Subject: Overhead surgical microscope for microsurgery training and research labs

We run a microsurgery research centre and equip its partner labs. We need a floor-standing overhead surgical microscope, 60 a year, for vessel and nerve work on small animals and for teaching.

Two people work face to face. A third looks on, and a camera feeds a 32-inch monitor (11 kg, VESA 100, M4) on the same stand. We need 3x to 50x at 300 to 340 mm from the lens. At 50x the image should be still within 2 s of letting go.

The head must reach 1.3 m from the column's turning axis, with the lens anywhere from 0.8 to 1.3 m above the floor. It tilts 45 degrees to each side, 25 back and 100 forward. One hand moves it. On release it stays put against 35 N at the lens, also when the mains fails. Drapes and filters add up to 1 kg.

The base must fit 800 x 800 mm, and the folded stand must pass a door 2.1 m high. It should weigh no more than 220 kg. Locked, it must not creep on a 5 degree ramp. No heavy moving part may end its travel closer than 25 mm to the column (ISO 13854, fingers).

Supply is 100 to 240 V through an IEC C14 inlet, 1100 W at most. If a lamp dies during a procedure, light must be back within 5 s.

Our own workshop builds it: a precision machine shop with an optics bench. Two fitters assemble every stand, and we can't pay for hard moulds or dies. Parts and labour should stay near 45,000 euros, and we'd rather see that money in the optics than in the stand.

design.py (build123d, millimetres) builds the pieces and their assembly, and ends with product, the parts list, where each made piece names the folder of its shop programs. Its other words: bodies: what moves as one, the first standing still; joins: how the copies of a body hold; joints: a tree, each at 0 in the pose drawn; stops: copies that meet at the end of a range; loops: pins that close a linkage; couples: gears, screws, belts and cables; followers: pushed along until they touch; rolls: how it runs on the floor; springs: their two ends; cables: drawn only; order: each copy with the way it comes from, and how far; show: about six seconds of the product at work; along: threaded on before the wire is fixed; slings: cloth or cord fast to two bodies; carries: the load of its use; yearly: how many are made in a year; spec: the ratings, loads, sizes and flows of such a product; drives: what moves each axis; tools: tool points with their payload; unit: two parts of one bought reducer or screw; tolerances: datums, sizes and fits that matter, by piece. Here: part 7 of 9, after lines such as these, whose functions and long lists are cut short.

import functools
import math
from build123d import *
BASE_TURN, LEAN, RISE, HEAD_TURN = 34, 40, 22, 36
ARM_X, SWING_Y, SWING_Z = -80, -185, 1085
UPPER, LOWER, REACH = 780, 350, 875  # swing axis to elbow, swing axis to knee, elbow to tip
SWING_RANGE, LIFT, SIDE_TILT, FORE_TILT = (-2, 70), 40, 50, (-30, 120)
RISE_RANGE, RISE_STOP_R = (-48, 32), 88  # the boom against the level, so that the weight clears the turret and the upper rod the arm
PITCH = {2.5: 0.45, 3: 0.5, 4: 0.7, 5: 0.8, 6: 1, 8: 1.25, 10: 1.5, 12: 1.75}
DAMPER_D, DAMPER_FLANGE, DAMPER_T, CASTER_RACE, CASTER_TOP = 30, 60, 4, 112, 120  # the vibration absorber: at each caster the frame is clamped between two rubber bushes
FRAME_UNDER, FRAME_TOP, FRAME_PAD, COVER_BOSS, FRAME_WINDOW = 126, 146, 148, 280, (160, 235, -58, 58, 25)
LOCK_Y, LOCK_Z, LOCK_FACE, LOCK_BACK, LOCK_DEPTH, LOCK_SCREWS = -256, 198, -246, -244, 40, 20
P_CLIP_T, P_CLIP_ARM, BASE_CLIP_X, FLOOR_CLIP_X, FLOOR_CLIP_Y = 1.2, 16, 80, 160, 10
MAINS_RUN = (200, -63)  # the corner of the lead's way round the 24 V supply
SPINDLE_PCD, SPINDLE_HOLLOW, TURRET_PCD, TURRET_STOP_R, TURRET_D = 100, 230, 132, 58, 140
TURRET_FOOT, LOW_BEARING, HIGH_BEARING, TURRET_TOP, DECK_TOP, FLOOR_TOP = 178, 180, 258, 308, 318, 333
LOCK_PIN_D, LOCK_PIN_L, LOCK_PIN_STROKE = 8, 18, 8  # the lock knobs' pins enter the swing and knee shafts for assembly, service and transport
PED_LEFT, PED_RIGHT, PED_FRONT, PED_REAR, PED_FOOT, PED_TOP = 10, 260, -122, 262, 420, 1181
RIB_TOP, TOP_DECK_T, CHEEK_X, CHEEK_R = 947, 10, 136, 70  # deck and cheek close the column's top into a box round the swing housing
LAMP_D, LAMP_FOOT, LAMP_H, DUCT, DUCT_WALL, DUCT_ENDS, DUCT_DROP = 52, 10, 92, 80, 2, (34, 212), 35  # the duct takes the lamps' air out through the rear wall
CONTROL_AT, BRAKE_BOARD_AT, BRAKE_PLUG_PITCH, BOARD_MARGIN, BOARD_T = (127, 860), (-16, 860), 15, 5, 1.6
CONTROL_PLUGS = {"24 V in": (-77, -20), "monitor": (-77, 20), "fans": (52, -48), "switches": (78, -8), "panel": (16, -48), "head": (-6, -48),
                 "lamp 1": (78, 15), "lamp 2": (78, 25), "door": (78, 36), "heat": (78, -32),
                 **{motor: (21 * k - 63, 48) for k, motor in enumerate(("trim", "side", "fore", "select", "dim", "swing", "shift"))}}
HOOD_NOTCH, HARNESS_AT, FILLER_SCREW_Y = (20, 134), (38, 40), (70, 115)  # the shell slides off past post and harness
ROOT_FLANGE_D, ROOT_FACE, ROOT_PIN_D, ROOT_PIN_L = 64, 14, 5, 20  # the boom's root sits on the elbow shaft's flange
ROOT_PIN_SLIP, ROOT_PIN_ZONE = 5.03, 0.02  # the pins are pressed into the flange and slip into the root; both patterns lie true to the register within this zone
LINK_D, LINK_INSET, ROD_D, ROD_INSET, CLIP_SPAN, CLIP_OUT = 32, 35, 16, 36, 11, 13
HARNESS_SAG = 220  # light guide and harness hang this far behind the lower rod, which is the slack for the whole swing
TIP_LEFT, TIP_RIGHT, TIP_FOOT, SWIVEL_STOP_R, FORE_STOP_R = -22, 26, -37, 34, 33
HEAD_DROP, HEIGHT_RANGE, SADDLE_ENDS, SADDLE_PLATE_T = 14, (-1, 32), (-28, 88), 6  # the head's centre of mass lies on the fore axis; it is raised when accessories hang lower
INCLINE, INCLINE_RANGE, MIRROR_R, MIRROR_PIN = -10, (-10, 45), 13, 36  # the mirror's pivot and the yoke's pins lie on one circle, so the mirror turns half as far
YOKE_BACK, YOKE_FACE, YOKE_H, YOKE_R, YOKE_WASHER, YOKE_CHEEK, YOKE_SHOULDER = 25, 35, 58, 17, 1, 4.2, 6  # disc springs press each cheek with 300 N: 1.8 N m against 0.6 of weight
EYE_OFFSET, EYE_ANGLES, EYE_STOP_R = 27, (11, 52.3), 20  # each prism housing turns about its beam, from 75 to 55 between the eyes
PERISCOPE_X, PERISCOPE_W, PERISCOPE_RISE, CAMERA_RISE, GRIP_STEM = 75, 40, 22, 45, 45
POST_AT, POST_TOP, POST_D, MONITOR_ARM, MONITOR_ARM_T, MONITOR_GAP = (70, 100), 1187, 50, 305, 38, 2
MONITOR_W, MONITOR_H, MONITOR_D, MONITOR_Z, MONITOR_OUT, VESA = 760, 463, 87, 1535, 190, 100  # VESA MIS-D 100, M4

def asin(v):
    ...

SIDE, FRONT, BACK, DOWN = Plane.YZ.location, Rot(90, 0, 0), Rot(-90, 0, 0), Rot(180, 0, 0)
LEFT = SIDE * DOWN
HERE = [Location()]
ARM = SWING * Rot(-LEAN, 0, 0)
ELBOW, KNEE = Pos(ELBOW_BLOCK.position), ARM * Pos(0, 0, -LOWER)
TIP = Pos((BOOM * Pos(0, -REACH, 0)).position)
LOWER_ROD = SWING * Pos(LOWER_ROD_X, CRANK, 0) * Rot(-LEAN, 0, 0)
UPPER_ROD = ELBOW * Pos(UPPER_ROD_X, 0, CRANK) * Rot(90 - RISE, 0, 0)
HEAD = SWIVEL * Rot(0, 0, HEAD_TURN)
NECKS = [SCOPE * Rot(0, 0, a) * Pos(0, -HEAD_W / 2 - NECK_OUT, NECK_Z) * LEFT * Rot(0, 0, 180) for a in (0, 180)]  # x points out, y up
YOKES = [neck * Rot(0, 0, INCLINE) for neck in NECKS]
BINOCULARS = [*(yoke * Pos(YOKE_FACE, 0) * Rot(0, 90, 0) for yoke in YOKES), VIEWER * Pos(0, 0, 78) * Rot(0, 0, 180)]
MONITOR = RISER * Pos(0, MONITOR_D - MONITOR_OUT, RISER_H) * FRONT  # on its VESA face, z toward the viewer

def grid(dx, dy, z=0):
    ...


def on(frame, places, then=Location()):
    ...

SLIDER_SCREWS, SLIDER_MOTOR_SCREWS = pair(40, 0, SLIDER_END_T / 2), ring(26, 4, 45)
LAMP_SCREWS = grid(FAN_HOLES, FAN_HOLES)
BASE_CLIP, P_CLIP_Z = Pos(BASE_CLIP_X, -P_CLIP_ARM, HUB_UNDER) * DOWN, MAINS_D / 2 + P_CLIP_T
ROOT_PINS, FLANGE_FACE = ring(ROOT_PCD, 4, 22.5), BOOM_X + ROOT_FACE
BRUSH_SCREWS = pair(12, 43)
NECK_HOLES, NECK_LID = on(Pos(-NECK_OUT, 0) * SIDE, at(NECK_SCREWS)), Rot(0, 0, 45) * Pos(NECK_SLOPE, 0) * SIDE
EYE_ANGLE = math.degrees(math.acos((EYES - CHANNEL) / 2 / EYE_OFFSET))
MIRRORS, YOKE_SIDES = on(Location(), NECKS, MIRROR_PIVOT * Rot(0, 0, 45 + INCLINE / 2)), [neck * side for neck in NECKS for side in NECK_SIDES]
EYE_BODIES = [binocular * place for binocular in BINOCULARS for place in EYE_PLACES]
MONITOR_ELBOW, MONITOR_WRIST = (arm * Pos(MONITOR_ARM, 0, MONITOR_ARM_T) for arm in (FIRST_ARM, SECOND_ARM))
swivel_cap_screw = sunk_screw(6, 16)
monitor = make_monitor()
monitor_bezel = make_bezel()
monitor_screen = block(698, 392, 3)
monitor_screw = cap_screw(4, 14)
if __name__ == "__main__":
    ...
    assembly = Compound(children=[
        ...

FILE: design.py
        MONITOR_WRIST * Pos(0, 0, 1 - MONITOR_ARM_T) * DOWN * swivel_cap_screw,  # M6x16 sunk screw-7
        MONITOR * monitor,  # Monitor-1
        MONITOR * Pos(0, 0, MONITOR_D - 3) * monitor_bezel,  # Monitor bezel-1
        MONITOR * Pos(0, 4, MONITOR_D - 3) * monitor_screen,  # Monitor screen-1
        *[p * monitor_screw for p in on(MONITOR, grid(VESA, VESA, -6), DOWN)],  # M4x14 screw
    ])


# ---- Words of the product
ALU, SHEET_ALU, STEEL, SHAFT_STEEL, SHEET_STEEL, STAINLESS = "aluminium 6061-T6", "aluminium 5052-H32", "mild steel S235", "steel C45", "steel DC01", "stainless steel 303"
ALLOY, BRASS = "alloy steel 42CrMo4", "brass C360"
WHITE, BLACK, GREY, BLUE, BRONZE = "#ecebe4 paint", "#141416 paint", "#4c4f56 paint", "#0f9cc8 paint", "#a08462 paint"
UP, UNDER, EAST, WEST, NORTH, SOUTH = [0, 0, 1], [0, 0, -1], [1, 0, 0], [-1, 0, 0], [0, 1, 0], [0, -1, 0]
CASTER = "twin-wheel swivel caster 100 mm, M12 stem, 150 kg"
ROLLER_UNIT = "cam follower KR19, roller 19 x 11, M8 stud, sealed"
BRAKE = "permanent-magnet brake 92 mm, 24 V 26 W, 72 N m, holds without current"
SMALL_BRAKE = "permanent-magnet brake 60 mm, 24 V 12 W, 11 N m, holds without current"
TILT_MOTOR = "planetary gear motor 22 mm, 24 V 10 W, 111:1, 0.65 N m, long shaft with a flat"
TRIM_MOTOR = "planetary gear motor 32 mm, 24 V 20 W, 33:1, 1 N m"
SLIDER_MOTOR = "spindle gear motor 32 mm, 24 V 10 W, 14:1, 200 N, with encoder, Tr10x2 lead screw and round bronze nut"
SHIFT_MOTOR = "spindle gear motor 16 mm, 24 V 4 W, 29:1, 300 N, with encoder, M10x1 nose, M6 lead screw and barrel nut"
DISC_MOTOR = "micro gear motor 12 mm, 24 V 1 W, 256:1, 0.1 N m, with encoder and M8x1 nose"
LENS_MOTOR = "micro gear motor 12 mm, 24 V 1 W, 16:1, with encoder, M8x1 nose, M3 lead screw and plain round nut"
IRIS_SET = "rack and pinion set, module 0.5, rack 3 x 21.5, pinion of 16 teeth on a 4 mm shaft"
WORM_SET = "worm reducer set, module 1, 40:1, centres 28, both bores with a flat"
LEAD_SET = "lead screw Tr16x4 with bronze flange nut, ends machined"
ROD_END = "rod end ISO 12240-4 series E size 12, male M12, ball 12 x 10, maintenance-free"
LAMP = "xenon lamp module 14 V 300 W with plug-in holder"
HINGE = "butt hinge 28 x 28, stainless"
FOOT_SWITCH = "surgical foot switch 24 V, IPX8, with joystick, two rockers and four buttons"
SCREEN = "medical monitor 32 inch UHD, 24 V 150 W, VESA 100"


def made(folder, material, finish, **more):
    return {"folder": folder, "material": material, "finish": finish, **more}


def bought(name, finish=None, **more):
    return {"bought": name, **({"finish": finish} if finish else {}), **more}


def spot(frame, x=0, y=0, z=0):
    return list((frame * Pos(x, y, z)).position)


def way(frame, x=0, y=0, z=0):
    return list(Vector(spot(frame, x, y, z)) - frame.position)


def thread(male, d, places, start, end, pitch=None):
    return [{"male": male, "d": d, "pitch": pitch or PITCH[d], "from": spot(p, z=start), "to": spot(p, z=end)} for p in places]


def pin_circle(face, register, into):
    """The root pins' holes, reamed true to the face and the register that locate the boom."""
    return {"general": "ISO 2768-mK", "datums": [spot(ROOT_PINS[0], x=ROOT_PIN_D, z=face), [register / 2, 0, face + 5]],
            "features": [{"at": spot(pin, z=face + into * ROOT_PIN_L / 4), "size": "H7", "position": ROOT_PIN_ZONE} for pin in ROOT_PINS]}


def copies(name, first, last):
    return [f"{name}-{k}" for k in range(first, last + 1)]


def joined(these, those, how):
    return [[this, those[k * len(those) // len(these)], how] for k, this in enumerate(these)]


def put(names, direction=None, travel=None, **more):
    return {"put": names, **({"from": direction, "travel": travel} if direction else {}), **more}


def aside(name, steps):
    return {"group": name, "steps": steps}


def binocular_parts(n):
    return [f"Binocular mount-{n}", f"Mount ring-{n}", *copies("M3x8 screw", 3 * n - 1, 3 * n + 1), *copies("Dowel 3x8", 2 * n, 2 * n + 1)]


def neck_steps(n):
    neck, out, sides = NECKS[n - 1], way(NECKS[n - 1], x=1), (2 * n - 1, 2 * n)
    steps = [put([f"Neck-{n}"]), put(copies("Roof prism", *sides), out, 40), put([f"Neck cover-{n}"], way(neck * NECK_LID, z=1), 5),
             aside(f"mirror {n}", [put([f"Mirror carrier-{n}"]), put([f"Neck mirror-{n}"], way(MIRRORS[n - 1], x=1), 20)]), put([f"@mirror {n}"], way(neck, x=-1), 35),
             *[put(copies("Dowel 4x26", k, k), way(YOKE_SIDES[k - 1], z=1), 28) for k in sides]]
    after = [put(copies("M3x12 screw", 4 * n + 8, 4 * n + 11), out, 50), aside(f"yoke {n}", [put([f"Yoke-{n}"]), put([f"Yoke visor-{n}"], way(YOKES[n - 1], y=-1), 20)]),
             put([f"@yoke {n}"], way(YOKES[n - 1], x=1), 45)]
    for k in sides:
        side = way(YOKE_SIDES[k - 1], z=1)
        after += [put([f"Friction washer-{k}"], UP, 55), put(copies("Dowel 3x16", k + 2, k + 2), side, 18), put([f"Disc spring-{2 * k + 1}"], side, 5),
                  put([f"Disc spring-{2 * k + 2}"], side, 5), put([f"Shoulder screw-{k}"], side, 16)]
    return [aside(f"neck {n}", steps), put([f"@neck {n}"], out, 5), *after, put([f"Bellows-{n}"], UP, 30)]


def binocular_steps(n):
    out, back, eyes = way(BINOCULARS[n - 1], z=1), way(BINOCULARS[n - 1], z=-1), (2 * n - 1, 2 * n)
    steps = [put([f"Binocular mount-{n}"]), put(copies("Dowel 3x8", 2 * n, 2 * n + 1), out, 10)]
    for k in eyes:
        steps += [
            aside(f"prism housing {k}", [
                put([f"Binocular body-{k}"]),
                put([f"Rhomboid prism-{k}"], back, 28),
                put([f"Prism plate-{k}"], back, 5),
                put(copies("M3x12 sunk screw", 3 * k + 3, 3 * k + 5), back, 14),
                put([f"Eyepiece-{k}"], out, 15),
                put(copies("M4x4 set screw", k + 1, k + 1), way(EYE_BODIES[k - 1], x=1), 6),
            ]),
            put([f"@prism housing {k}"], out, 5),
            aside(f"eye pivot {k}", [put([f"Eye pivot-{k}"]), put([f"Friction ring-{k}"], out, 12)]),
            put([f"@eye pivot {k}"], back, 15),
        ]
    steps += [put([f"Mount ring-{n}"], back, 5), put(copies("M3x8 screw", 3 * n - 1, 3 * n + 1), out, 12)]
    return [aside(f"binocular {n}", steps), put([f"@binocular {n}"], out, 14)]


def joint(kind, name, parent, child, frame, axis, **more):
    return {"name": name, "type": kind, "on": parent, "moves": child, "at": spot(frame), "axis": axis, **more}


def loop(first, second, frame, axis):
    return {"between": [first, second], "at": spot(frame), "axis": axis}


def cable(d, *runs, finish="black rubber"):
    return {"d": d, "finish": finish, "through": [point for run in runs for point in run]}


def via(body, frame, *points):
    """Points of a cable on one body, each as x, y, z and the way it runs there."""
    return [[body, spot(frame, *p[:3]), list(Vector(way(frame, *p[3:])).normalized())] for p in points]


def inside(*points):
    return via("column", Location(), *points)


def through_clip(body, clip, heading):
    return via(body, clip, (0, -P_CLIP_ARM, P_CLIP_Z, heading, 0, 0))


def brake_plug(k):
    """Where the lead of brake k leaves its board."""
    return 42, BRAKE_BOARD_AT[0] + (k - 3.5) * BRAKE_PLUG_PITCH, BRAKE_BOARD_AT[1] + 38, 1, 0, 0


def control_plug(name):
    x, y = CONTROL_PLUGS[name]
    return 42, CONTROL_AT[0] + x, CONTROL_AT[1] + y, 1, 0, 0


def up_the_arm(side):
    """From the hood along both levelling rods and down the tip link to the head's swivel; side is 1 or -1 for the two cables that lie together."""
    s = side * CLIP_SPAN / 2
    return [*inside(*((HARNESS_AT[0] + s, HARNESS_AT[1], PED_TOP + z, 0, 0, 1) for z in (-40, 15))),
            *via("lower rod", LOWER_ROD, (20 + s, 4, 290, 0, 1, 3), (s - 15, HARNESS_SAG, UPPER - 160, 0, 0, 1)),
            *via("crank", ELBOW, (100 + s, 95, 95, 0, -1, 1)),
            *via("upper rod", UPPER_ROD, (36 + s, -CLIP_OUT, 70, -1, 0, 3), (s, -CLIP_OUT, 205, 0, 0, 1), (s, -CLIP_OUT, 770, 0, 0, 1)),
            *via("tip link", TIP, (TIP_RIGHT - 2 + s, 46 - s, 72, -1, -0.3, -1.5), (-4 + s, 44 - s, -25, 0, 0, -1)),
            *via("swivel", HEAD, (15, 75 + s, -108, -1, 0, 0))]


def swivel_loop(side):
    """The slack beside the head's swivel, from the end of the arm's run."""
    s = side * CLIP_SPAN / 2
    return via("swivel", HEAD, (-105, 25 + s, -92 - s, -1, -1, 0), (-142 - s, -5, -112, 0, -1, -1))


def down_the_c_arm(s):
    """Behind both bars into the trough in the C arm's back; s is the place across the trough."""
    return [*via("swivel", HEAD, (-40 + s, 115, -140, -1, 1, -2)),
            *via("C arm", HEAD, (-118, 134, -200 - s, -1, 0, -1), (-172, 107, -252 - s, -2, -0.3, -1), (-210 + s, 106, -312, 0, 0, -1), (-210 + s, 106, -372, 0, 0, -1))]


def through_the_swing(s, t=0):
    """From the boards through the deck, the cheek and the hollow swing shaft into the arm."""
    return [*inside((78, -20 + 2 * s + 3 * t, RIB_TOP + 5, 1, 0, 3), (CHEEK_X, -45 + t, 1025 + s, 2, -1, 1), (182, SWING_Y + 85, SWING_Z - 10 + s, 1, -4, 1), (188, SWING_Y + 22, SWING_Z + s, 0, -1, 0)),
            *via("swing arm", ARM, (240, t, s, -1, 0, 0), (30, t, s, -1, 0, 0))]


def down_the_arm(s):
    return [*through_the_swing(s, 1.5), *via("swing arm", ARM, (s, 0, -32, 0, 0, -1), (s, 0, -55, 0, 0, -1))]


MAINS_SPLIT = (MAINS_RUN[0], 98, FLOOR_TOP + P_CLIP_Z, 0, 1, 0)  # where the column lead's cores leave its sheath
HARNESS_SPLIT = via("swivel", HEAD, (15, 75 - CLIP_SPAN / 2, -108, -1, 0, 0))  # where the leads of the head leave those of the swivel
C_ARM_EXIT = via("C arm", HEAD, (-158, 112, -396, 1, -1, 0))
CAMERA_LOOP = via("fore unit", HEAD, (-150, -62, -472, 1, 0, 0))
ACROSS, AHEAD = way(HEAD, x=1), way(HEAD, y=1)
COLUMN_STOP, HEAD_STOP = 180 - 2 * asin(5 / TURRET_STOP_R), 180 - asin(6 / SWIVEL_STOP_R)
COLUMN_RANGE, HEAD_RANGE = [BASE_TURN - COLUMN_STOP, BASE_TURN + COLUMN_STOP], [-HEAD_TURN - HEAD_STOP, HEAD_STOP - HEAD_TURN]
LIFT_RANGE, CRANK_RANGE = [RISE - LEAN - LIFT, RISE - LEAN + LIFT], [end - RISE for end in RISE_RANGE]
BALANCE_RANGE, EYE_RANGE = [360 * end / PITCH[6] for end in HEIGHT_RANGE], [a - EYE_ANGLE for a in EYE_ANGLES]
INCLINE_TRAVEL = [a - INCLINE for a in INCLINE_RANGE]


product = {
    "name": "Counterweighted overhead surgical microscope",
    "yearly": 60,
    "pieces": {
        "Base frame": made("base_frame", "cast iron", BLACK),
        "Damper": bought("flanged rubber bush 20 x 30 x 14, flange 60 x 4.5, 70 Shore A, high-damping", "black rubber", grams=18, material="rubber"),
        "Damper cap": made("damper_cap", ALU, "black anodised aluminium", threads=thread(False, 12, HERE, FRAME_UNDER - DAMPER_T, FRAME_TOP + DAMPER_T + 5)),
        "Damper washer": made("damper_washer", STEEL, "zinc steel"),
        "Caster stem": bought(CASTER, "zinc steel", grams=130, threads=thread(True, 12, HERE, CASTER_TOP + 25, CASTER_TOP)),
        "Caster fork": bought(CASTER, "#2a2a2c plastic", grams=220),
        "Caster wheel": bought(CASTER, "#55565a plastic", grams=450),
        "Spindle": made("spindle", SHAFT_STEEL, "blackened steel"),
        "M10x25 screw": bought("ISO4762 M10x25"),
        "Column stop pin": bought("hardened dowel pin ISO 8734 10 x 24", "steel", grams=14.8),
        "Base cover": made("base_cover", "ABS", "#141416 plastic"),
        "M5x12 black screw": bought("ISO7380 M5x12", "blackened steel"),
        "Lock block": made("lock_block", ALU, BLACK, threads=thread(False, 12, [Pos(0, LOCK_BACK, LOCK_Z) * FRONT], 0, -18)),
        "Lock block screw": bought("ISO4762 M8x60", "blackened steel"),
        "Rocker shaft": made("rocker_shaft", SHAFT_STEEL, "blackened steel"),
        "Rocker bracket": made("rocker_bracket", ALU, "black anodised aluminium"),
        "Rocker bush": bought("flanged sintered bronze bush 25 x 30 x 16", "bronze", grams=31),
        "Rocker arm": made("rocker_arm", ALU, "black anodised aluminium"),
        "Rocker pin": bought("ISO2338 8x40"),
        "M8x25 screw": bought("ISO4762 M8x25"),
        "Rocker spring": made("rocker_spring", "spring steel", "spring steel"),
        "Lock cam": made("lock_cam", ALLOY, "blackened steel"),
        "M5x30 screw": bought("ISO4762 M5x30"),
        "Pad bush": bought("sintered bronze bush 12 x 16 x 25", "bronze", grams=15),
        "Pad stem": made("pad_stem", SHAFT_STEEL, "blackened steel"),
        "Pad spring": made("pad_spring", "spring steel", "spring steel"),
        "Pad washer": bought("large washer ISO 7093 8.4 x 24 x 2", "zinc steel", grams=6.2),
        "M8x20 screw": bought("ISO4762 M8x20"),
        "Floor pad": bought("rubber foot 36 x 12, 70 Shore A, with M8 stud", "black rubber", grams=28, material="rubber", threads=thread(True, 8, HERE, 0, 10)),
        "Pedal bush": bought("flanged sintered bronze bush 16 x 20 x 22", "bronze", grams=20),
        "Roller stud": bought(ROLLER_UNIT, "steel", grams=15, threads=thread(True, 8, HERE, 0, -20)),
        "Lock roller": bought(ROLLER_UNIT, "steel", grams=15),
        "Pedal stud": made("pedal_stud", ALLOY, "blackened steel", threads=thread(True, 12, HERE, LOCK_FACE - LOCK_BACK - 3, LOCK_FACE - LOCK_BACK - 15)),
        "Lock pedal": made("lock_pedal", ALU, BLACK),
        "Red pedal pad": made("pedal_pad", "PA12", "#c81e28 paint"),
        "Green pedal pad": made("pedal_pad", "PA12", "#1f7a3c paint"),
        "Star knob": bought("star knob 42 mm, M8 bush", "black plastic", grams=25, threads=thread(False, 8, HERE, 0, 17)),
        "Brake key": bought("parallel key DIN 6885 A 8x7x22", "steel", grams=9),
        "Lower column bearing inner ring": bought("tapered roller bearing 32012, 60 x 95 x 23", "steel", grams=217),
        "Lower column bearing outer ring": bought("tapered roller bearing 32012, 60 x 95 x 23", "steel", grams=403),
        "Turret": made("turret", ALU, "black anodised aluminium"),
        "Upper column bearing inner ring": bought("tapered roller bearing 32010, 50 x 80 x 20", "steel", grams=133),
        "Upper column bearing outer ring": bought("tapered roller bearing 32010, 50 x 80 x 20", "steel", grams=247),
        "Column locknut": bought("self-locking bearing nut KM10, M50x1.5", "steel", grams=140, threads=thread(False, 50, HERE, 0, 11, 1.5)),
        "Turret deck": made("turret_deck", ALU, "black anodised aluminium"),
        "Turret skirt": made("turret_skirt", ALU, BLACK),
        "M4x10 black screw": bought("ISO7380 M4x10", "blackened steel"),
        "Floor plate": made("floor_plate", ALU, "black anodised aluminium"),
        "Main plate": made("main_plate", ALU, WHITE),
        "Rib plate": made("rib_plate", ALU, "aluminium"),
        "M6x25 screw": bought("ISO4762 M6x25"),
        "Rib screw": bought("ISO7380 M6x25"),
        "Brake magnet": bought(BRAKE, "blackened steel", grams=1250),
        "Brake armature": bought(BRAKE, "steel", grams=450),
        "Gap shim": bought("shim ring DIN 988 25 x 35 x 0.5", "steel", grams=1.8),
        "M20 locknut": bought("self-locking bearing nut KM4, M20x1", "steel", grams=19, threads=thread(False, 20, HERE, 0, 6, 1)),
        "Turret screw": bought("ISO4762 M8x40"),
        "Brake screw": bought("ISO4762 M4x16"),
        "Turret cap": made("turret_cap", "PA12", BLACK),
        "M4x10 screw": bought("ISO4762 M4x10"),
        "Power supply": bought("medical power supply 100-240 V to 24 V, 400 W, enclosed", "aluminium", grams=1100),
        "Earth lock washer": bought("serrated lock washer DIN 6798 A 4.3", "zinc steel", grams=0.2),
        "Earth lug": bought("ring terminal M4 for 1.5 mm2, protective earth", "tin", grams=1, material="copper"),
        "Earth screw": bought("ISO7380 M4x12"),
        "Lamp shelf": made("lamp_shelf", SHEET_ALU, "aluminium"),
        "Disc motor": bought(DISC_MOTOR, "steel", grams=18, threads=thread(True, 8, HERE, 0, 6, 1)),
        "Disc motor shaft": bought(DISC_MOTOR, "steel", grams=1),
        "Motor nut": bought("ISO4035 M8x1"),
        "Mirror holder": made("mirror_holder", ALU, "black anodised aluminium"),
        "Selector mirror": bought("front-surface mirror 32 x 25 x 2", "chrome", grams=4, material="glass"),
        "M3x6 set screw": bought("ISO4026 M3x6"),
        "Optics bracket": made("optics_bracket", SHEET_ALU, "black anodised aluminium"),
        "Filter bracket": made("filter_bracket", SHEET_ALU, "black anodised aluminium"),
        "Heat filter": bought("hot mirror 25 x 3, passes 400 to 700 nm", "clear", grams=4, material="glass"),
        "Light guide port": bought("light guide socket with condenser lens, M16x1", "nickel", grams=30, threads=thread(True, 16, HERE, 0, -8, 1)),
        "Socket nut": bought("panel nut M16x1", "nickel", grams=3, threads=thread(False, 16, HERE, 0, 3, 1)),
        "M4x10 dome screw": bought("ISO7380 M4x10"),
        "Dimmer hub": made("dimmer_hub", ALU, "aluminium"),
        "Dimmer disc": made("dimmer_disc", "stainless steel 304", "stainless steel"),
        "Dimmer screw": bought("ISO4762 M2.5x6"),
        "M4 nut": bought("ISO4032 M4"),

        "Lamp holder": bought(LAMP, "#d9d4c5 plastic", grams=150, material="ceramic", threads=thread(False, 4, LAMP_SCREWS, 0, LAMP_FOOT)),
        "Lamp": bought(LAMP, "blackened steel", grams=650),
        "Lamp fan": bought("fan 60 x 25, 24 V 4 W, 8 l/s at 60 Pa", "black plastic", grams=65),
        "Fan screw": bought("ISO4762 M4x35"),
        "Supply shelf": made("supply_shelf", SHEET_ALU, "aluminium"),
        "Lamp supply": bought("xenon lamp supply with igniter, 100-240 V to 14 V 300 W, enclosed", "aluminium", grams=1300, threads=thread(False, 4, grid(160, 80), 0, 8)),
        "M4x8 dome screw": bought("ISO7380 M4x8"),
        "Cut-out": bought("bimetal thermal cut-out 70 C, opens, 24 V 2 A, M4 stud", "aluminium", grams=5, threads=thread(True, 4, HERE, 0, 7)),
        "Duct": made("duct", "aluminium 6063-T6", "aluminium"),
        "Duct plug": bought("end plug for an 80 x 80 x 2 tube, polyamide", "black plastic", grams=25),
        "Duct outlet": made("duct_outlet", "PA12", "white plastic"),
        "Duct hanger": bought("hexagon standoff M4 x 35, male-female", "brass", grams=12, threads=thread(True, 4, HERE, 0, -8) + thread(False, 4, HERE, DUCT_DROP, DUCT_DROP - 9)),
        "Shelf grommet": bought("rubber grommet, bore 6, for a 12 mm hole in a 2 mm sheet", "black rubber", grams=1, material="rubber"),
        "Dowel 3x16": bought("ISO2338 3x16"),
        "M3x14 screw": bought("ISO4762 M3x14"),
        "M3 nut": bought("ISO4032 M3"),
        "M5x14 screw": bought("ISO4762 M5x14"),
        "Standoff": bought("hexagon standoff M3 x 10, male-female", "brass", grams=2, threads=thread(True, 3, HERE, 0, -4) + thread(False, 3, HERE, 10, 3)),
        "Board rest": bought("self-adhesive nylon board support, 10 high, foot 14", "white plastic", grams=0.3),
        "Control board": made("control_board", "FR4", "green"),
        "Brake board": made("brake_board", "FR4", "green"),
        "Board screw": bought("ISO7380 M3x6"),
        "Post block": made("post_block", ALU, "aluminium"),
        "M8x30 dome screw": bought("ISO7380 M8x30"),
        "Swing housing": made("swing_housing", ALU, WHITE),
        "M8 washer": bought("ISO7089 M8"),
        "Top deck": made("top_deck", ALU, "aluminium"),
        "Cheek": made("cheek", ALU, "aluminium"),
        "Top deck side screw": bought("ISO7380 M5x25"),
        "Swing shaft": made("swing_shaft", SHAFT_STEEL, WHITE),
        "Swing stop pin": bought("hardened dowel pin ISO 8734 8 x 30", "steel", grams=11.8),
        "Swing bearing inner ring": bought("angular contact ball bearing 7208, 40 x 80 x 18", "steel", grams=130),
        "Swing bearing outer ring": bought("angular contact ball bearing 7208, 40 x 80 x 18", "steel", grams=240),
        "Swing locknut": bought("self-locking bearing nut KM8, M40x1.5", "steel", grams=85, threads=thread(False, 40, HERE, 0, 9, 1.5)),
        "Pivot bush": made("pivot_bush", ALLOY, "blackened steel"),
        "Lower rod": made("lower_rod", ALU, BLACK),
        "Rod nut": bought("ISO4035 M12", "blackened steel"),
        "Rod end": bought(ROD_END, "blackened steel", grams=76, threads=thread(True, 12, [BACK], 26, 54)),
        "Rod end ball": bought(ROD_END, "steel", grams=10),
        "Rod shim": bought("shim ring DIN 988 12 x 18 x 2", "steel", grams=2.2),
        "Pivot washer": made("pivot_washer", ALLOY, "blackened steel"),
        "Swing arm": made("swing_arm", "aluminium 6063-T6", WHITE),
        "Grommet": bought("rubber grommet, bore 6, for a 12 mm hole in a 4 mm wall", "black rubber", grams=1, material="rubber"),
        "Arm sleeve": made("arm_sleeve", ALU, "aluminium"),
        "Slider foot": made("slider_foot", ALU, "aluminium"),
        "Slider head": made("slider_head", ALU, "aluminium"),
        "Slider guide": made("slider_guide", "hardened shaft steel", "chrome"),
        "M5x16 sunk screw": bought("ISO10642 M5x16"),
        "Slider": made("slider", STEEL, "zinc steel"),
        "Slider bush": bought("sintered bronze bush 10 x 14 x 16", "bronze", grams=8),
        "Slider motor": bought(SLIDER_MOTOR, "steel", grams=240, threads=thread(False, 3, SLIDER_MOTOR_SCREWS, 0, 7)),
        "Slider spindle": bought(SLIDER_MOTOR, "steel", grams=285),
        "Slider nut": bought(SLIDER_MOTOR, "bronze", grams=52),
        "Slider spindle bush": bought("sintered bronze bush 6 x 10 x 8", "bronze", grams=3),
        "M3x12 screw": bought("ISO4762 M3x12"),
        "Elbow block": made("elbow_block", ALU, WHITE),
        "Boom lever": made("boom_lever", "aluminium 7075-T6", BLACK),
        "Lever key": bought("parallel key DIN 6885 A 8x7x45", "steel", grams=19),
        "Lever screw": bought("ISO4762 M10x40"),
        "Rise stop pin": bought("hardened dowel pin ISO 8734 12 x 70", "steel", grams=62),
        "Block bearing inner ring": bought("angular contact ball bearing 7006, 30 x 55 x 13", "steel", grams=40),
        "Block bearing outer ring": bought("angular contact ball bearing 7006, 30 x 55 x 13", "steel", grams=75),
        "Elbow shaft": made("elbow_shaft", ALLOY, "blackened steel"),
        "Block locknut": bought("self-locking bearing nut KM6, M30x1.5", "steel", grams=43, threads=thread(False, 30, HERE, 0, 7, 1.5)),
        "Cross pin": bought("ISO2338 10x60"),
        "Knee block": made("knee_block", STEEL, WHITE),
        "Weight beam": made("weight_beam", STEEL, BLACK),
        "Knee shaft": made("knee_shaft", SHAFT_STEEL, "blackened steel"),
        "Lift stop pin": bought("ISO2338 8x90"),
        "Block screw": bought("ISO7380 M6x16"),
        "Arm cap": made("arm_cap", ALU, WHITE),
        "Arm spacer": made("arm_spacer", STEEL, WHITE),
        "End weight": made("end_weight", STEEL, WHITE),
        "End weight screw": bought("ISO4762 M8x90"),
        "Brake cup": made("brake_cup", STEEL, "#143a66 paint"),
        "Brake cap": made("brake_cap", STEEL, WHITE),
        "Lift lock knob": bought("screw-in locking pin M10x50, hardened tip 8, lobed knob 24 mm", "#e6e6e0 plastic", grams=35, material="steel", threads=thread(True, 10, HERE, 0, LOCK_PIN_L - 50)),
        "Link bush": made("link_bush", ALLOY, "blackened steel"),
        "Link tube": made("link_tube", ALU, BLACK),
        "Link eye": made("link_eye", ALU, BLACK),
        "Link pin": bought("ISO2338 8x45"),
        "Pivot bearing inner ring": bought("angular contact ball bearing 7901, 12 x 24 x 6, sealed, for pairing back to back", "steel", grams=4),
        "Pivot bearing outer ring": bought("angular contact ball bearing 7901, 12 x 24 x 6, sealed, for pairing back to back", "steel", grams=7),
        "Link pivot screw": bought("ISO7380 M8x45"),
        "Bell crank": made("bell_crank", ALU, BLACK),
        "Root pin": bought("ISO2338 5x20"),
        "Hub plate": made("hub_plate", STEEL, WHITE),
        "Knee plug": bought("nylon hole plug 57", "#ecebe4 plastic", grams=9),
        "Hub screw": bought("ISO4762 M8x120"),
        "Trim motor": bought(TRIM_MOTOR, "steel", grams=330),
        "Trim motor shaft": bought(TRIM_MOTOR, "steel", grams=6),
        "Trim motor screw": bought("ISO4026 M5x5"),
        "Front plate": made("front_plate", STEEL, GREY),
        "Weight guide": made("weight_guide", "hardened shaft steel", "chrome"),
        "Limit switch": bought("inductive limit switch M8x1, 24 V", "nickel", grams=12, threads=thread(True, 8, HERE, 0, 40, 1)),
        "Moving weight": made("moving_weight", STEEL, "zinc steel"),
        "Guide bush": bought("sintered bronze bush 20 x 26 x 25", "bronze", grams=38),
        "Lead screw": bought(LEAD_SET, "steel", grams=470),
        "Lead nut": bought(LEAD_SET, "bronze", grams=190),
        "Rear plate": made("rear_plate", STEEL, GREY),
        "Weight cover": made("weight_cover", SHEET_ALU, "#b9bbb8 paint"),
        "Upper rod": made("upper_rod", ALU, BLACK),
        "Cable clip": bought("cable clip for a 16 mm tube and two 10 mm cables, nylon", "black plastic", grams=6),
        "Boom": made("boom", "aluminium 6061-T4", WHITE),
        "Boom root": made("boom_root", "aluminium A356", WHITE),
        "Boom tip": made("boom_tip", "aluminium A356", WHITE),
        "Boom pin": bought("ISO2338 8x55"),
        "Tip axle": made("tip_axle", SHAFT_STEEL, "blackened steel"),
        "Tip link": made("tip_link", ALU, BLACK),
        "Tip bearing inner ring": bought("ball bearing 6904, 20 x 37 x 9", "steel", grams=13),
        "Tip bearing outer ring": bought("ball bearing 6904, 20 x 37 x 9", "steel", grams=24),
        "Tip spacer": made("tip_spacer", SHAFT_STEEL, "blackened steel"),
        "Tip washer": made("tip_washer", ALLOY, "blackened steel"),
        "Tip screw": bought("ISO4762 M10x100", "blackened steel"),
        "Boom root screw": bought("ISO4762 M6x40"),
        "Swivel spindle": made("swivel_spindle", SHAFT_STEEL, "blackened steel"),
        "Swivel spindle screw": bought("ISO4762 M6x16"),
        "Stop pin": bought("hardened dowel pin ISO 8734 6 x 18", "steel", grams=4.0),
        "Small brake key": bought("parallel key DIN 6885 A 5x5x18", "steel", grams=3),
        "Swivel housing": made("swivel_housing", ALU, WHITE),
        "Swivel bearing inner ring": bought("angular contact ball bearing 7003, 17 x 35 x 10", "steel", grams=14),
        "Swivel bearing outer ring": bought("angular contact ball bearing 7003, 17 x 35 x 10", "steel", grams=26),
        "Swivel ring": made("swivel_ring", ALU, BLUE),
        "Small brake magnet": bought(SMALL_BRAKE, "blackened steel", grams=330),
        "Small brake armature": bought(SMALL_BRAKE, "steel", grams=140),
        "Swivel brake screw": bought("ISO7380 M4x35"),
        "Swivel locknut": bought("self-locking bearing nut KM3, M17x1", "steel", grams=13, threads=thread(False, 17, HERE, 0, 5, 1)),
        "Side housing": made("side_housing", ALU, WHITE),
        "Tilt bearing inner ring": bought("angular contact ball bearing 7804, 20 x 32 x 7", "steel", grams=6),
        "Tilt bearing outer ring": bought("angular contact ball bearing 7804, 20 x 32 x 7", "steel", grams=12),
        "Tilt shaft": made("tilt_shaft", SHAFT_STEEL, "blackened steel"),
        "Motor block": made("motor_block", ALU, "aluminium"),
        "Mesh pin": made("mesh_pin", STAINLESS, "stainless steel"),
        "Disc spring": bought("disc spring DIN 2093 C 12.5 x 6.2 x 0.35, 0.8 high, 150 N at 0.45", "spring steel", grams=0.3, material="spring steel", flexible=True),
        "Worm bush": bought("flanged sintered bronze bush 6 x 8 x 6", "bronze", grams=2),
        "Worm": bought(WORM_SET, "steel", grams=20),
        "Tilt motor": bought(TILT_MOTOR, "steel", grams=115),
        "Tilt motor shaft": bought(TILT_MOTOR, "steel", grams=9),
        "Tilt motor screw": bought("ISO4026 M4x10"),
        "Motor block screw": bought("ISO4762 M4x30"),
        "Clutch carrier": made("clutch_carrier", SHAFT_STEEL, "blackened steel"),
        "Clutch bearing inner ring": bought("ball bearing 6803, 17 x 26 x 5, sealed", "steel", grams=3),
        "Clutch bearing outer ring": bought("ball bearing 6803, 17 x 26 x 5, sealed", "steel", grams=5),
        "Clutch spacer": made("clutch_spacer", STAINLESS, "stainless steel"),
        "Worm wheel": bought(WORM_SET, "bronze", grams=62),
        "Slip ring": bought("slip ring body with two tracks, bore 60, 66 x 12, 24 V 2 A", "brass", grams=30),
        "Brush block": bought("brush block with two sprung silver-graphite brushes, 24 V 2 A", "black plastic", grams=9, threads=thread(False, 3, BRUSH_SCREWS, 0, 8)),
        "Shaft washer": made("shaft_washer", STAINLESS, "stainless steel"),
        "Side lid": made("side_lid", ALU, WHITE),
        "M4x14 screw": bought("ISO4762 M4x14"),
        "Balance switch": bought("miniature toggle switch M8x1, 24 V 1 A, on-off-on", "black plastic", grams=3, threads=thread(True, 8, HERE, 0, -9, 1)),
        "Swivel screw": bought("ISO10642 M4x20"),
        "Lower bar": made("lower_bar", ALU, WHITE),
        "Upper bar": made("upper_bar", ALU, WHITE),
        "Long bush": made("long_bush", ALLOY, "blackened steel"),
        "Short bush": made("short_bush", ALLOY, "blackened steel"),
        "Head bearing inner ring": bought("angular contact ball bearing 7002, 15 x 32 x 9, 30 degrees, sealed, matched back to back", "steel", grams=11),
        "Head bearing outer ring": bought("angular contact ball bearing 7002, 15 x 32 x 9, 30 degrees, sealed, matched back to back", "steel", grams=19),
        "Head washer": made("head_washer", ALLOY, "blackened steel"),
        "Short pivot screw": bought("ISO7380 M8x40"),
        "Second link": made("second_link", ALU, WHITE),
        "Head body": made("head_body", ALU, WHITE),
        "Lens guide": made("lens_guide", STAINLESS, "stainless steel"),
        "Zoom carrier": made("zoom_carrier", ALU, "black anodised aluminium"),
        "Diverging lens": bought("achromatic lens 12 x 4, f = -15, coated", "clear", grams=1.5, material="glass"),
        "Compensator lens": bought("achromatic lens 12 x 4, f = 18, coated", "clear", grams=1.5, material="glass"),
        "Zoom plate": made("zoom_plate", ALU, "black anodised aluminium"),
        "Front lens": bought("achromatic lens 20 x 6, f = 70, coated", "clear", grams=5, material="glass"),
        "Iris blade": made("iris_blade", "stainless steel 304", "blackened steel"),
        "Iris cover": made("iris_cover", "stainless steel 304", "blackened steel"),
        "Iris rack": bought(IRIS_SET, "brass", grams=2),
        "Iris pinion": bought(IRIS_SET, "brass", grams=7),
        "Knob ring": bought("O-ring 4 x 1.5, EPDM", "black rubber", grams=0.1, material="rubber"),
        "Extender turret": made("extender_turret", ALU, "black anodised aluminium"),
        "Extender shaft": made("extender_shaft", STAINLESS, "stainless steel"),
        "Extender lens": bought("achromatic lens 12 x 4, f = 24, coated", "clear", grams=1.5, material="glass"),
        "Dowel 3x8": bought("ISO2338 3x8"),
        "Prism deck": made("prism_deck", ALU, "black anodised aluminium"),
        "Collector lens": bought("aspheric condenser lens 14 x 6, f = 10", "clear", grams=2, material="glass"),
        "Spindle nut": bought(LENS_MOTOR, "bronze", grams=0.6),
        "Carrier bush": bought("sintered bronze bush 6 x 8 x 24, oil-filled", "bronze", grams=4),
        "Clamp collar": bought("clamp collar 6 x 10 x 4", "steel", grams=2),
        "Focus carrier": made("focus_carrier", ALU, "black anodised aluminium"),
        "Focus lens": bought("achromatic lens 42 x 5, f = -100, coated", "clear", grams=20, material="glass"),
        "Lens motor": bought(LENS_MOTOR, "steel", grams=18, threads=thread(True, 8, HERE, 0, 6, 1)),
        "Lens spindle": bought(LENS_MOTOR, "steel", grams=7),
        "Barrel": made("barrel", ALU, WHITE),
        "Objective rail": made("objective_rail", STAINLESS, BLACK),
        "M3x12 sunk screw": bought("ISO10642 M3x12"),
        "Iris knob": bought("knurled knob 12 mm with a collet clamp for a 4 mm shaft", BRONZE, grams=3),
        "Light guide ferrule": bought("light guide end with 90 degree prism, 12 mm", "nickel", grams=30),
        "Beam splitter": bought("cemented beam splitter 16 x 16 x 32: a cube to the side under a crossed cube to front and rear", "clear", grams=21, material="glass"),
        "Head lid": made("head_lid", "PA12", WHITE),
        "Lid insert": bought("INSERT M3x4"),
        "Head board": made("head_board", "FR4", "green"),
        "Extender knob": bought("knurled knob 44 mm with a collet clamp for a 4 mm shaft", BRONZE, grams=20),
        "Port ring": made("port_ring", ALU, "aluminium"),
        "Neck": made("neck", ALU, WHITE),
        "Roof prism": bought("Amici roof prism, 90 degrees, clear aperture 15, 18 wide", "clear", grams=9, material="glass"),
        "Neck cover": made("neck_cover", SHEET_ALU, WHITE),
        "Mirror carrier": made("mirror_carrier", ALU, "black anodised aluminium"),
        "Neck mirror": bought("front-surface mirror 40 x 26 x 2, quarter wave", "chrome", grams=5, material="glass"),
        "Dowel 4x26": bought("ISO2338 4x26"),
        "Yoke": made("yoke", ALU, WHITE),
        "Yoke visor": made("yoke_visor", "PA12", WHITE),
        "Friction washer": bought("fibre friction washer 6.4 x 18 x 1", "#6b3f2a plastic", grams=0.3, material="phenolic laminate"),
        "Shoulder screw": bought("low-head shoulder screw 6 x 6, M5x8", "stainless steel", grams=4, threads=thread(True, 5, HERE, -YOKE_SHOULDER, -YOKE_SHOULDER - 8)),
        "Bellows": bought("light-tight bellows cloth 64 wide, coated, with self-adhesive ends", "black rubber", grams=1, material="fabric"),
        "Head slide": made("head_slide", ALU, WHITE),
        "Cross slide": made("cross_slide", ALU, WHITE),
        "M4x4 set screw": bought("ISO4026 M4x4"),
        "Fore housing": made("fore_housing", ALU, WHITE),
        "Fore lid": made("fore_lid", ALU, WHITE),
        "Lower link": made("lower_link", ALU, WHITE),
        "Shift strip": made("shift_strip", BRASS, "brass"),
        "Shift motor": bought(SHIFT_MOTOR, "steel", grams=52, threads=thread(True, 10, HERE, 0, 8, 1)),
        "Shift spindle": bought(SHIFT_MOTOR, "steel", grams=12),
        "Shift nut": bought(SHIFT_MOTOR, "bronze", grams=15),
        "Saddle": made("saddle", ALU, WHITE),
        "Saddle cap": made("saddle_cap", ALU, WHITE),
        "Saddle foot": made("saddle_foot", ALU, WHITE),
        "M4x16 sunk screw": bought("ISO10642 M4x16"),
        "Balance screw": bought("knurled screw M6x55, head 16", "stainless steel", grams=22, threads=thread(True, 6, HERE, -SADDLE_PLATE_T - 4, -55)),
        "Balance nut": bought("barrel nut M6, 10 x 22", "brass", grams=12, threads=thread(False, 6, [Pos(0, 0, 5) * SIDE], -4, 4)),
        "Slide knob": bought("knurled knob 14 mm with M4x16 stud", "stainless steel", grams=8, threads=thread(True, 4, HERE, 0, -16)),
        "C arm": made("c_arm", ALU, WHITE),
        "Long pivot screw": bought("ISO7380 M8x70"),
        "Cassette": made("cassette", BRASS, BLACK),
        "Objective lens": bought("objective lens f = 100, working distance 260 to 380, cut to 72 x 44 and notched", "clear", grams=90, material="glass"),
        "Light lens": bought("condenser lens 20 x 6, f = 30", "clear", grams=4, material="glass"),
        "Light baffle": made("light_baffle", ALU, "black anodised aluminium"),
        "Ball plunger": bought("ball plunger M4x9", "stainless steel", grams=0.6, threads=thread(True, 4, HERE, 0, -9)),
        "Objective ring": made("objective_ring", BRASS, BRONZE),
        "Ring screw": bought("ISO4762 M2.5x12"),
        "Latch": made("latch", "PA12", "#d9b52a paint"),
        "M3x8 screw": bought("ISO4762 M3x8"),
        "Safety screw": bought("knurled screw M3x28", "stainless steel", grams=4, threads=thread(True, 3, HERE, 0, -28)),
        "Camera adapter": bought("video adapter f = 55 with iris, 26 mm socket to C-mount", GREY, grams=210, threads=thread(True, 25.4, [Pos(0, CAMERA_RISE)], 58, 62, 0.794) + thread(False, 4, [Pos(-17, 0, 4) * LEFT], 0, -4)),
        "Camera": bought("UHD camera head 24 V 3 W, C-mount", "#14598c paint", grams=70, threads=thread(False, 25.4, HERE, 0, 6, 0.794)),
        "Dog screw": bought("set screw with dog point ISO 4028 M4 x 6", "stainless steel", grams=0.4, threads=thread(True, 4, HERE, 0, -4)),
        "Periscope": made("periscope", ALU, GREY),
        "Periscope prism": bought("right-angle prism 18 mm in its cube", "clear", grams=15, material="glass"),
        "Periscope cover": made("periscope_cover", SHEET_ALU, GREY),
        "M3x8 dome screw": bought("ISO7380 M3x8"),
        "Viewer knuckle": made("viewer_knuckle", ALU, BLACK),
        "Viewer ring": made("viewer_ring", ALU, "aluminium"),
        "Viewer tube": made("viewer_tube", ALU, BLACK),
        "Viewer splitter": bought("cemented splitter prisms 38 x 16 x 25, one beam into two 22 apart, two reflections each", "clear", grams=36, material="glass"),
        "Binocular mount": made("binocular_mount", ALU, WHITE),
        "Mount ring": made("mount_ring", "aluminium 7075-T6", "black anodised aluminium"),
        "Eye pivot": made("eye_pivot", BRASS, "brass"),
        "Tube lens": bought("achromatic lens 15 x 4, f = 170, coated", "clear", grams=2, material="glass"),
        "Friction ring": bought("O-ring 19.5 x 1, EPDM", "black rubber", grams=0.1, material="rubber"),
        "Prism plate": made("prism_plate", ALU, WHITE),
        "Rhomboid prism": bought("rhomboid prism, offset 27, entry 18, exit 22", "clear", grams=28, material="glass"),
        "Binocular body": made("binocular_body", ALU, WHITE),
        "Eyepiece": bought("wide-field eyepiece 10x/21, 30 mm", "black plastic", grams=75),
        "Neck knob": bought("knurled screw M4x16 with dog point", "black plastic", grams=4, material="steel", threads=thread(True, 4, HERE, 0, -13)),
        "Left grip rod": made("left_grip_rod", ALLOY, "nickel"),
        "Grip clamp": made("grip_clamp", ALU, WHITE),
        "Clamp lever": bought("adjustable clamp lever M6x12", "black plastic", grams=20, threads=thread(True, 6, HERE, 0, -12)),
        "Grip": made("grip", "PA12", BLACK),
        "Grip stem": made("grip_stem", STAINLESS, "stainless steel"),
        "Push button": bought("sealed push button 8 mm, 24 V 1 A", "#d8d8d8 plastic", grams=2),
        "Grip joystick": bought("miniature joystick 24 V, 8 mm bush", "#5a5a5e plastic", grams=6),
        "Stem screw": bought("ISO4026 M5x8"),
        "Right grip rod": made("right_grip_rod", ALLOY, "nickel"),
        "Skirt": made("skirt", SHEET_STEEL, BLACK),
        "Inlet bracket": made("inlet_bracket", SHEET_STEEL, "zinc steel"),
        "Lead bush": bought("flanged cable bush 10 x 12 x 10, PA6 V0", "black plastic", grams=0.6, material="PA6 V0"),
        "P-clip": bought("lined steel P-clip, cable clamp for an 8 mm lead, band 9, for M4", "zinc steel", grams=3),
        "Mains inlet": bought("IEC C14 inlet 250 V 10 A, 125 V 15 A, with two fuses, mains filter and insulating terminal cover", "black plastic", grams=76),
        "Mains switch": bought("double-pole rocker switch 250 V 16 A, 100 A inrush, snap-in 30 x 22", "#2f9a4a plastic", grams=16),
        "Socket": bought("circular connector M16x1, 12 poles, 24 V, with its plug", "nickel", grams=45, threads=thread(True, 16, HERE, 0, -10, 1)),
        "Post": made("post", ALU, "aluminium"),
        "Post screw": bought("ISO4762 M8x50"),
        "Hood filler": made("hood_filler", "PA12", WHITE),
        "Hood gasket": bought("self-adhesive EPDM foam tape 6 x 2", "black rubber", grams=0.5, material="foam"),
        "Post seal": bought("O-ring 49 x 2, EPDM", "black rubber", grams=0.6, material="rubber"),
        "Harness grommet": bought("split cable entry grommet, silicone, IP54, for two 10 mm cables and one of 5", "black rubber", grams=9, material="rubber"),
        "Pedestal shell": made("pedestal_shell", "ABS V0", "#ecebe4 plastic"),
        "Panel plate": made("panel_plate", SHEET_ALU, WHITE),
        "Potentiometer": bought("potentiometer 10k, 16 mm, M8x0.75 bush", "steel", grams=8, threads=thread(True, 8, HERE, 0, 4, 0.75)),
        "Panel board": made("panel_board", "FR4", "green"),
        "Keypad": bought("membrane keypad 220 x 150, 17 keys, 5 V, self-adhesive", "#c9ccc8 plastic", grams=35),
        "Display": bought("OLED display 27 x 27, 5 V", "black plastic", grams=4),
        "Dial knob": bought("push-on knob 16 mm for a 6 mm shaft", "#2a2a2c plastic", grams=3),
        "Door magnet": bought("neodymium pot magnet 8 mm with flange 14", "nickel", grams=3),
        "Door interlock": bought("inductive safety switch 8 mm with flange, 24 V", "black plastic", grams=6),
        "Lamp door": made("lamp_door", SHEET_STEEL, WHITE),
        "Wall leaf": bought(HINGE, "stainless steel", grams=9),
        "Door leaf": bought(HINGE, "stainless steel", grams=7),
        "Door knob": bought("knurled knob 16 mm with M3x6 stud", "#c9ccc8 plastic", grams=3, threads=thread(True, 3, HERE, 0, -6)),
        "Cable hook": made("cable_hook", "stainless steel 304", "stainless steel"),
        "M5 nut": bought("ISO4032 M5"),
        "Hanger": made("hanger", SHEET_ALU, WHITE),
        "Handle": made("handle", STEEL, BLACK),
        "Handle boss": made("handle_boss", STEEL, BLACK),
        "Ball knob": bought("ball knob 40 mm with a plain bore for a 26 mm tube", "black plastic", grams=25),
        "Handle screw": bought("ISO4762 M6x55"),
        "Swing lock knob": bought("screw-in locking pin M10x80, hardened tip 8, lobed knob 24 mm", "#e6e6e0 plastic", grams=60, material="steel", threads=thread(True, 10, HERE, 0, LOCK_PIN_L - 80)),
        "Foot switch": bought(FOOT_SWITCH, "#d6d6c8 plastic", grams=1900),
        "Foot rocker": bought(FOOT_SWITCH, "#8d979b plastic", grams=90),
        "Foot joystick": bought(FOOT_SWITCH, "black plastic", grams=25),
        "Monitor arm": made("monitor_arm", ALU, "aluminium"),
        "Monitor bush": bought("flanged plain bush 25 x 28 x 30, polymer", "#3a3a3c plastic", grams=6, material="acetal (POM)"),
        "Elbow pin": made("elbow_pin", ALU, "aluminium"),
        "Swivel cap": made("swivel_cap", "acetal (POM)", "#b8babc plastic"),
        "M6x16 sunk screw": bought("ISO10642 M6x16"),
        "Riser foot": made("riser_foot", ALU, "aluminium"),
        "Riser tube": made("riser_tube", ALU, "aluminium"),
        "Monitor head": made("monitor_head", ALU, "aluminium"),
        "Riser pin": bought("ISO2338 6x40"),
        "Monitor head pin": bought("ISO2338 6x55"),
        "Riser plug": bought("end plug for a 40 x 3 tube", "#b8babc plastic", grams=8),
        "Vesa plate": made("vesa_plate", ALU, "aluminium"),
        "Monitor": bought(SCREEN, "#f0f0ee plastic", grams=9300, threads=thread(False, 4, grid(VESA, VESA), 0, 10)),
        "Monitor bezel": bought(SCREEN, "black plastic", grams=300),
        "Monitor screen": bought(SCREEN, "#c9c4dc plastic", grams=1600),
    },
    # The monitor stands upright, and one extender serves all viewers
    "bodies": {
        "base": ["Base frame-1", *copies("Damper", 1, 8), *copies("Damper cap", 1, 4), *copies("Damper washer", 1, 4), *copies("Caster stem", 1, 4), "Spindle-1",
            *copies("M10x25 screw", 1, 6), "Column stop pin-1", "Base cover-1", *copies("M5x12 black screw", 1, 4), "Lock block-1", *copies("Lock block screw", 1, 2),
            "Pedal stud-1", "Gap shim-1", "Brake key-1", "Lower column bearing inner ring-1", "Upper column bearing inner ring-1", "Column locknut-1", "Brake armature-1",
            *copies("Rocker bracket", 1, 2), *copies("Rocker bush", 1, 2), *copies("M8x25 screw", 1, 4), "M20 locknut-1", "Rocker spring-1",
            *copies("Dowel 3x8", 8, 9), "Inlet bracket-1", "Mains inlet-1", *copies("M3x8 dome screw", 3, 4), *copies("M3 nut", 5, 6), *copies("Lead bush", 1, 2), "P-clip-1",
            *copies("M4x10 dome screw", 9, 11), *copies("Earth lock washer", 6, 9), "Earth lug-6", "Earth screw-6"],
        "caster 1": ["Caster fork-1"],
        "caster 2": ["Caster fork-2"],
        "caster 3": ["Caster fork-3"],
        "caster 4": ["Caster fork-4"],
        "wheel 1": ["Caster wheel-1"],
        "wheel 2": ["Caster wheel-2"],
        "wheel 3": ["Caster wheel-3"],
        "wheel 4": ["Caster wheel-4"],
        "rocker": ["Rocker shaft-1", *copies("Rocker arm", 1, 2), *copies("Rocker pin", 1, 2), "Lock cam-1", *copies("M5x30 screw", 1, 2), *copies("Pad bush", 1, 2),
            *copies("Pad spring", 1, 2)],
        **{f"pad {k}": [f"{name}-{k}" for name in ("Pad stem", "Pad washer", "M8x20 screw", "Floor pad")] for k in (1, 2)},
        "pedal": ["Lock pedal-1", "Pedal bush-1", "Roller stud-1", "Red pedal pad-1", "Green pedal pad-1"],
        "lock roller": ["Lock roller-1"],
        "star knob": ["Star knob-1"],
        "column": ["Lower column bearing outer ring-1", "Turret-1", "Column stop pin-2", "Upper column bearing outer ring-1", "Turret deck-1", "Turret skirt-1",
            *copies("M4x10 black screw", 1, 3), "Floor plate-1", "Main plate-1", *copies("Rib plate", 1, 2), *copies("M6x25 screw", 1, 6), *copies("Rib screw", 1, 6),
            *copies("Brake magnet", 1, 2), *copies("Turret screw", 1, 6), *copies("Brake screw", 1, 8), "Turret cap-1", *copies("M4x10 screw", 1, 2), "Power supply-1",
            *copies("M4x10 screw", 3, 6), *copies("Earth lock washer", 1, 2), *copies("Earth lug", 1, 2), *copies("Earth screw", 1, 2), "Lamp shelf-1",
            *copies("Disc motor", 1, 2), *copies("Motor nut", 1, 2), "Optics bracket-1", "Filter bracket-1", "Heat filter-1", "Light guide port-1", *copies("Socket nut", 1, 3),
            *copies("M4x10 dome screw", 1, 2), *copies("M4 nut", 1, 2), *copies("M4 nut", 8, 8), *copies("Lamp holder", 1, 2), *copies("Lamp", 1, 2), *copies("Lamp fan", 1, 2), *copies("Fan screw", 1, 8),
            "Supply shelf-1", *copies("Lamp supply", 1, 2), *copies("M4x8 dome screw", 1, 8), *copies("M5x14 screw", 1, 8), *copies("Standoff", 1, 12), "Control board-1",
            "Brake board-1", *copies("Board screw", 1, 8), "Post block-1", *copies("M8x30 dome screw", 1, 4), "Swing housing-1", *copies("M8 washer", 1, 6),
            *copies("M8x25 screw", 5, 10), *copies("Swing bearing outer ring", 1, 2), "Pivot bush-1", "Rod end ball-1", "Rod shim-1", "Pivot washer-1", "M8x30 dome screw-5", "Skirt-1",
            *copies("P-clip", 2, 3), *copies("Earth lock washer", 10, 11), *copies("M4x10 dome screw", 12, 13),
            *copies("M3 nut", 7, 10), "Mains switch-1", *copies("Socket", 1, 2), *copies("M4x10 black screw", 4, 7), "Post-1",
            "Post screw-1", "Hood filler-1", *copies("M4x16 sunk screw", 5, 6), "Pedestal shell-1", "Panel plate-1", *copies("Potentiometer", 1, 3), "Panel board-1",
            *copies("Board screw", 13, 16), *copies("M3x12 sunk screw", 24, 27), "Keypad-1", "Display-1", *copies("Dial knob", 1, 3), "Door magnet-1", "Door interlock-1",
            *copies("Wall leaf", 1, 2), *copies("M3x8 dome screw", 9, 12), *copies("M3 nut", 16, 19), *copies("Cable hook", 1, 2), *copies("M5 nut", 1, 8), "Hanger-1",
            *copies("M4x10 dome screw", 3, 6), *copies("M4 nut", 10, 13), *copies("M4x10 dome screw", 7, 8), "Handle-1", *copies("Handle boss", 1, 2), *copies("Ball knob", 1, 2),
            *copies("Handle screw", 1, 2), "Foot switch-1", *copies("Foot rocker", 1, 2), "Foot joystick-1", *copies("Stop pin", 5, 6), "Swivel cap-1", "M6x16 sunk screw-1",
            "Top deck-1", "Cheek-1", *copies("M6x25 screw", 7, 10), *copies("M6x25 screw", 11, 14), *copies("Top deck side screw", 1, 3), "M5x30 screw-3",
            *copies("Cut-out", 1, 2), *copies("M4 nut", 6, 7), *copies("Shelf grommet", 1, 4), *copies("M3x14 screw", 1, 4), *copies("M3 nut", 1, 4),
            *copies("Earth lock washer", 4, 5), *copies("Earth lug", 4, 5), *copies("Earth screw", 4, 5), *copies("M4x10 black screw", 8, 9), *copies("M4 nut", 14, 15),
            *copies("Board rest", 1, 2), "Duct-1", "Duct plug-1", "Duct outlet-1", *copies("Duct hanger", 1, 3), *copies("M4 nut", 3, 5), *copies("M4x8 dome screw", 9, 11),
            "Hood gasket-1", "Post seal-1", "Harness grommet-1"],
        "selector": ["Disc motor shaft-1", "Mirror holder-1", "Selector mirror-1", "M3x6 set screw-1", "Dowel 3x16-1"],
        "dimmer": ["Disc motor shaft-2", "Dimmer hub-1", "Dimmer disc-1", *copies("Dimmer screw", 1, 2), "M3x6 set screw-2", "Dowel 3x16-2"],
        "swing arm": ["Swing shaft-1", "Swing stop pin-1", "Gap shim-2", "Brake key-2", *copies("Swing bearing inner ring", 1, 2), "Swing locknut-1", "Brake armature-2", "Swing arm-1",
            *copies("Grommet", 1, 2), "Arm sleeve-1", "Elbow block-1", *copies("Block bearing outer ring", 1, 4), "Knee block-1", *copies("Lift stop pin", 1, 2),
            *copies("Block screw", 1, 8), "Arm cap-1", *copies("M8x20 screw", 3, 4), "Arm spacer-1", "End weight-1", *copies("End weight screw", 1, 2), "Brake cup-1",
            *copies("M6x25 screw", 15, 18), "Brake magnet-3", *copies("Brake screw", 9, 12), "Brake cap-1", *copies("Brake screw", 13, 16), "Hub plate-1",
            *copies("Hub screw", 1, 6), "M20 locknut-2", "Slider foot-1", "Slider head-1", *copies("Slider guide", 1, 2), *copies("M5x16 sunk screw", 1, 4),
            "Slider motor-1", "Slider spindle bush-1", *copies("M3x12 screw", 1, 4), *copies("M5x12 black screw", 5, 8), "Knee plug-1"],
        "swing lock": ["Swing lock knob-1"],
        "lift lock": ["Lift lock knob-1"],
        "slider": ["Slider-1", *copies("Slider bush", 1, 4), "Slider nut-1"],
        "slider spindle": ["Slider spindle-1"],
        "lower rod": ["Lower rod-1", *copies("Rod nut", 1, 2), *copies("Rod end", 1, 2)],
        "crank": [*copies("Rod end ball", 2, 3), *copies("Rod shim", 2, 3), "Bell crank-1", *copies("Head bearing outer ring", 11, 12), *copies("Pivot bush", 2, 3), *copies("M8x30 dome screw", 6, 7),
            *copies("Pivot washer", 4, 5)],
        "boom": ["Boom lever-1", *copies("Block bearing inner ring", 1, 2), "Elbow shaft-1", "Block locknut-1", *copies("Lever key", 1, 2), "Lever screw-1", "Link bush-2",
            *copies("Pivot bearing inner ring", 3, 4), "Link pivot screw-2", "Short bush-3", "Short pivot screw-3", *copies("Root pin", 1, 4), "Boom-1", "Boom root-1", "Boom tip-1",
            *copies("Boom pin", 1, 2), "Tip axle-1", *copies("Tip bearing inner ring", 1, 2), "Tip spacer-1", "Tip washer-1", "Tip screw-1", *copies("Boom root screw", 1, 8),
            "Rise stop pin-1", "Pivot washer-3", "Head washer-6", *copies("Head bearing inner ring", 11, 12)],
        "weight arm": ["Weight beam-1", *copies("Block bearing inner ring", 3, 4), "Knee shaft-1", "Block locknut-2", "Cross pin-1", "Gap shim-3", "Brake key-3", "Brake armature-3",
            "Link bush-1", *copies("Pivot bearing inner ring", 1, 2), "Link pivot screw-1", "Trim motor-1", "Trim motor screw-1", "Front plate-1",
            *copies("Pivot bearing outer ring", 5, 6), *copies("Weight guide", 1, 2), *copies("M10x25 screw", 7, 10), *copies("M8x25 screw", 11, 13), *copies("Limit switch", 1, 2),
            "Rear plate-1", *copies("Weight cover", 1, 2), *copies("M4x8 dome screw", 12, 19), "M20 locknut-3", "Pivot washer-2"],
        "link rod": ["Link tube-1", *copies("Link eye", 1, 2), *copies("Link pin", 1, 2), *copies("Pivot bearing outer ring", 1, 4)],
        "trim screw": ["Trim motor shaft-1", *copies("Pivot bearing inner ring", 5, 6), "Lead screw-1"],
        "weight": ["Moving weight-1", *copies("Guide bush", 1, 4), "Lead nut-1", *copies("M5x14 screw", 9, 11)],
        "upper rod": ["Upper rod-1", *copies("Cable clip", 1, 4), *copies("Rod nut", 3, 4), *copies("Rod end", 3, 4)],
        "tip link": ["Rod end ball-4", "Rod shim-4", "Tip link-1", *copies("Tip bearing outer ring", 1, 2), "Link bush-3", "Link pivot screw-3", "Swivel spindle-1",
            *copies("Swivel spindle screw", 1, 3), "Stop pin-1", "Small brake key-1", *copies("Swivel bearing inner ring", 1, 2), "Small brake armature-1", "Swivel locknut-1",
            "Pivot washer-6"],
        "swivel": ["Swivel housing-1", "Gap shim-4", *copies("Swivel bearing outer ring", 1, 2), "Swivel ring-1", "Small brake magnet-1", *copies("Swivel brake screw", 1, 4),
            *copies("Stop pin", 2, 3), "Side housing-1", *copies("Tilt bearing outer ring", 1, 2), "Motor block-1", "Mesh pin-1", *copies("Worm bush", 1, 2),
            "Tilt motor-1", "Tilt motor screw-1", *copies("Motor block screw", 1, 2), "Side lid-1", *copies("M4x14 screw", 1, 2), "Balance switch-1",
            *copies("Swivel screw", 1, 3), "Pivot bush-4", *copies("Pivot bearing inner ring", 7, 8), "M8x30 dome screw-8", "Brush block-1", *copies("M3x12 screw", 20, 21),
            "Pivot washer-7"],
        "lower bar": [*copies("Tilt bearing inner ring", 1, 2), "Tilt shaft-1", "M20 locknut-4", "Clutch carrier-1", "Worm wheel-1",
            *copies("Clutch bearing inner ring", 1, 2), *copies("Clutch bearing outer ring", 1, 2), *copies("Clutch spacer", 1, 2), "Small brake magnet-2",
            "Small brake armature-2", *copies("M4x10 screw", 7, 10), "Small brake key-2", "Shaft washer-1", "M5x12 black screw-9", "Lower bar-1",
            *copies("M5x14 screw", 12, 15), "Long bush-2", "Long pivot screw-2", "Slip ring-1", "Short bush-1", *copies("Head bearing inner ring", 1, 2), "Head washer-1",
            "Short pivot screw-1", *copies("Head bearing inner ring", 7, 8), "Head washer-4"],
        "side worm": ["Worm-1", "Disc spring-1", "Tilt motor shaft-1"],
        "upper bar": ["Upper bar-1", *copies("Pivot bearing outer ring", 7, 8), "Long bush-1", *copies("Head bearing inner ring", 5, 6), "Head washer-3", "Long pivot screw-1"],
        "second link": ["Second link-1", *copies("Head bearing outer ring", 1, 4)],
        "lower link": ["Lower link-1", "Short bush-2", "Long bush-3", *copies("Head bearing inner ring", 3, 4), *copies("Head bearing inner ring", 9, 10), "Head washer-2",
            "Head washer-5", "Short pivot screw-2", "Long pivot screw-3", "Shift motor-1"],
        "shift spindle": ["Shift spindle-1"],
        "fore unit": ["Fore housing-1", *copies("Tilt bearing outer ring", 3, 4), "Motor block-2", "Mesh pin-2", *copies("Worm bush", 3, 4), "Tilt motor-2",
            "Tilt motor screw-2", *copies("Motor block screw", 3, 4), "Fore lid-1", *copies("M4x14 screw", 3, 5), "Brush block-2", *copies("M3x12 screw", 22, 23), "Shift strip-1",
            *copies("M5x16 sunk screw", 5, 7), "Shift nut-1", "Left grip rod-1", "Grip clamp-1", "Clamp lever-1", "Grip-1", "Grip stem-1", *copies("Push button", 1, 4),
            "Grip joystick-1", "Stem screw-1", "Dowel 4x26-5"],
        "saddle": [*copies("Tilt bearing inner ring", 3, 4), "Tilt shaft-2", "M20 locknut-5", "Clutch carrier-2", "Worm wheel-2",
            *copies("Clutch bearing inner ring", 3, 4), *copies("Clutch bearing outer ring", 3, 4), *copies("Clutch spacer", 3, 4), "Small brake magnet-3",
            "Small brake armature-3", *copies("M4x10 screw", 11, 14), "Small brake key-3", "Shaft washer-2", "M5x12 black screw-10", "Saddle-1", "Stop pin-4",
            *copies("M5x14 screw", 20, 23), "Slide knob-1", "Slip ring-2", "Saddle cap-1", "Saddle foot-1", *copies("M4x16 sunk screw", 1, 4)],
        "balance screw": ["Balance screw-1", "Clamp collar-4"],
        "head slide": ["Head slide-1", "Balance nut-1", "M4x4 set screw-1"],
        "cross screw": ["Balance screw-2", "Clamp collar-5"],
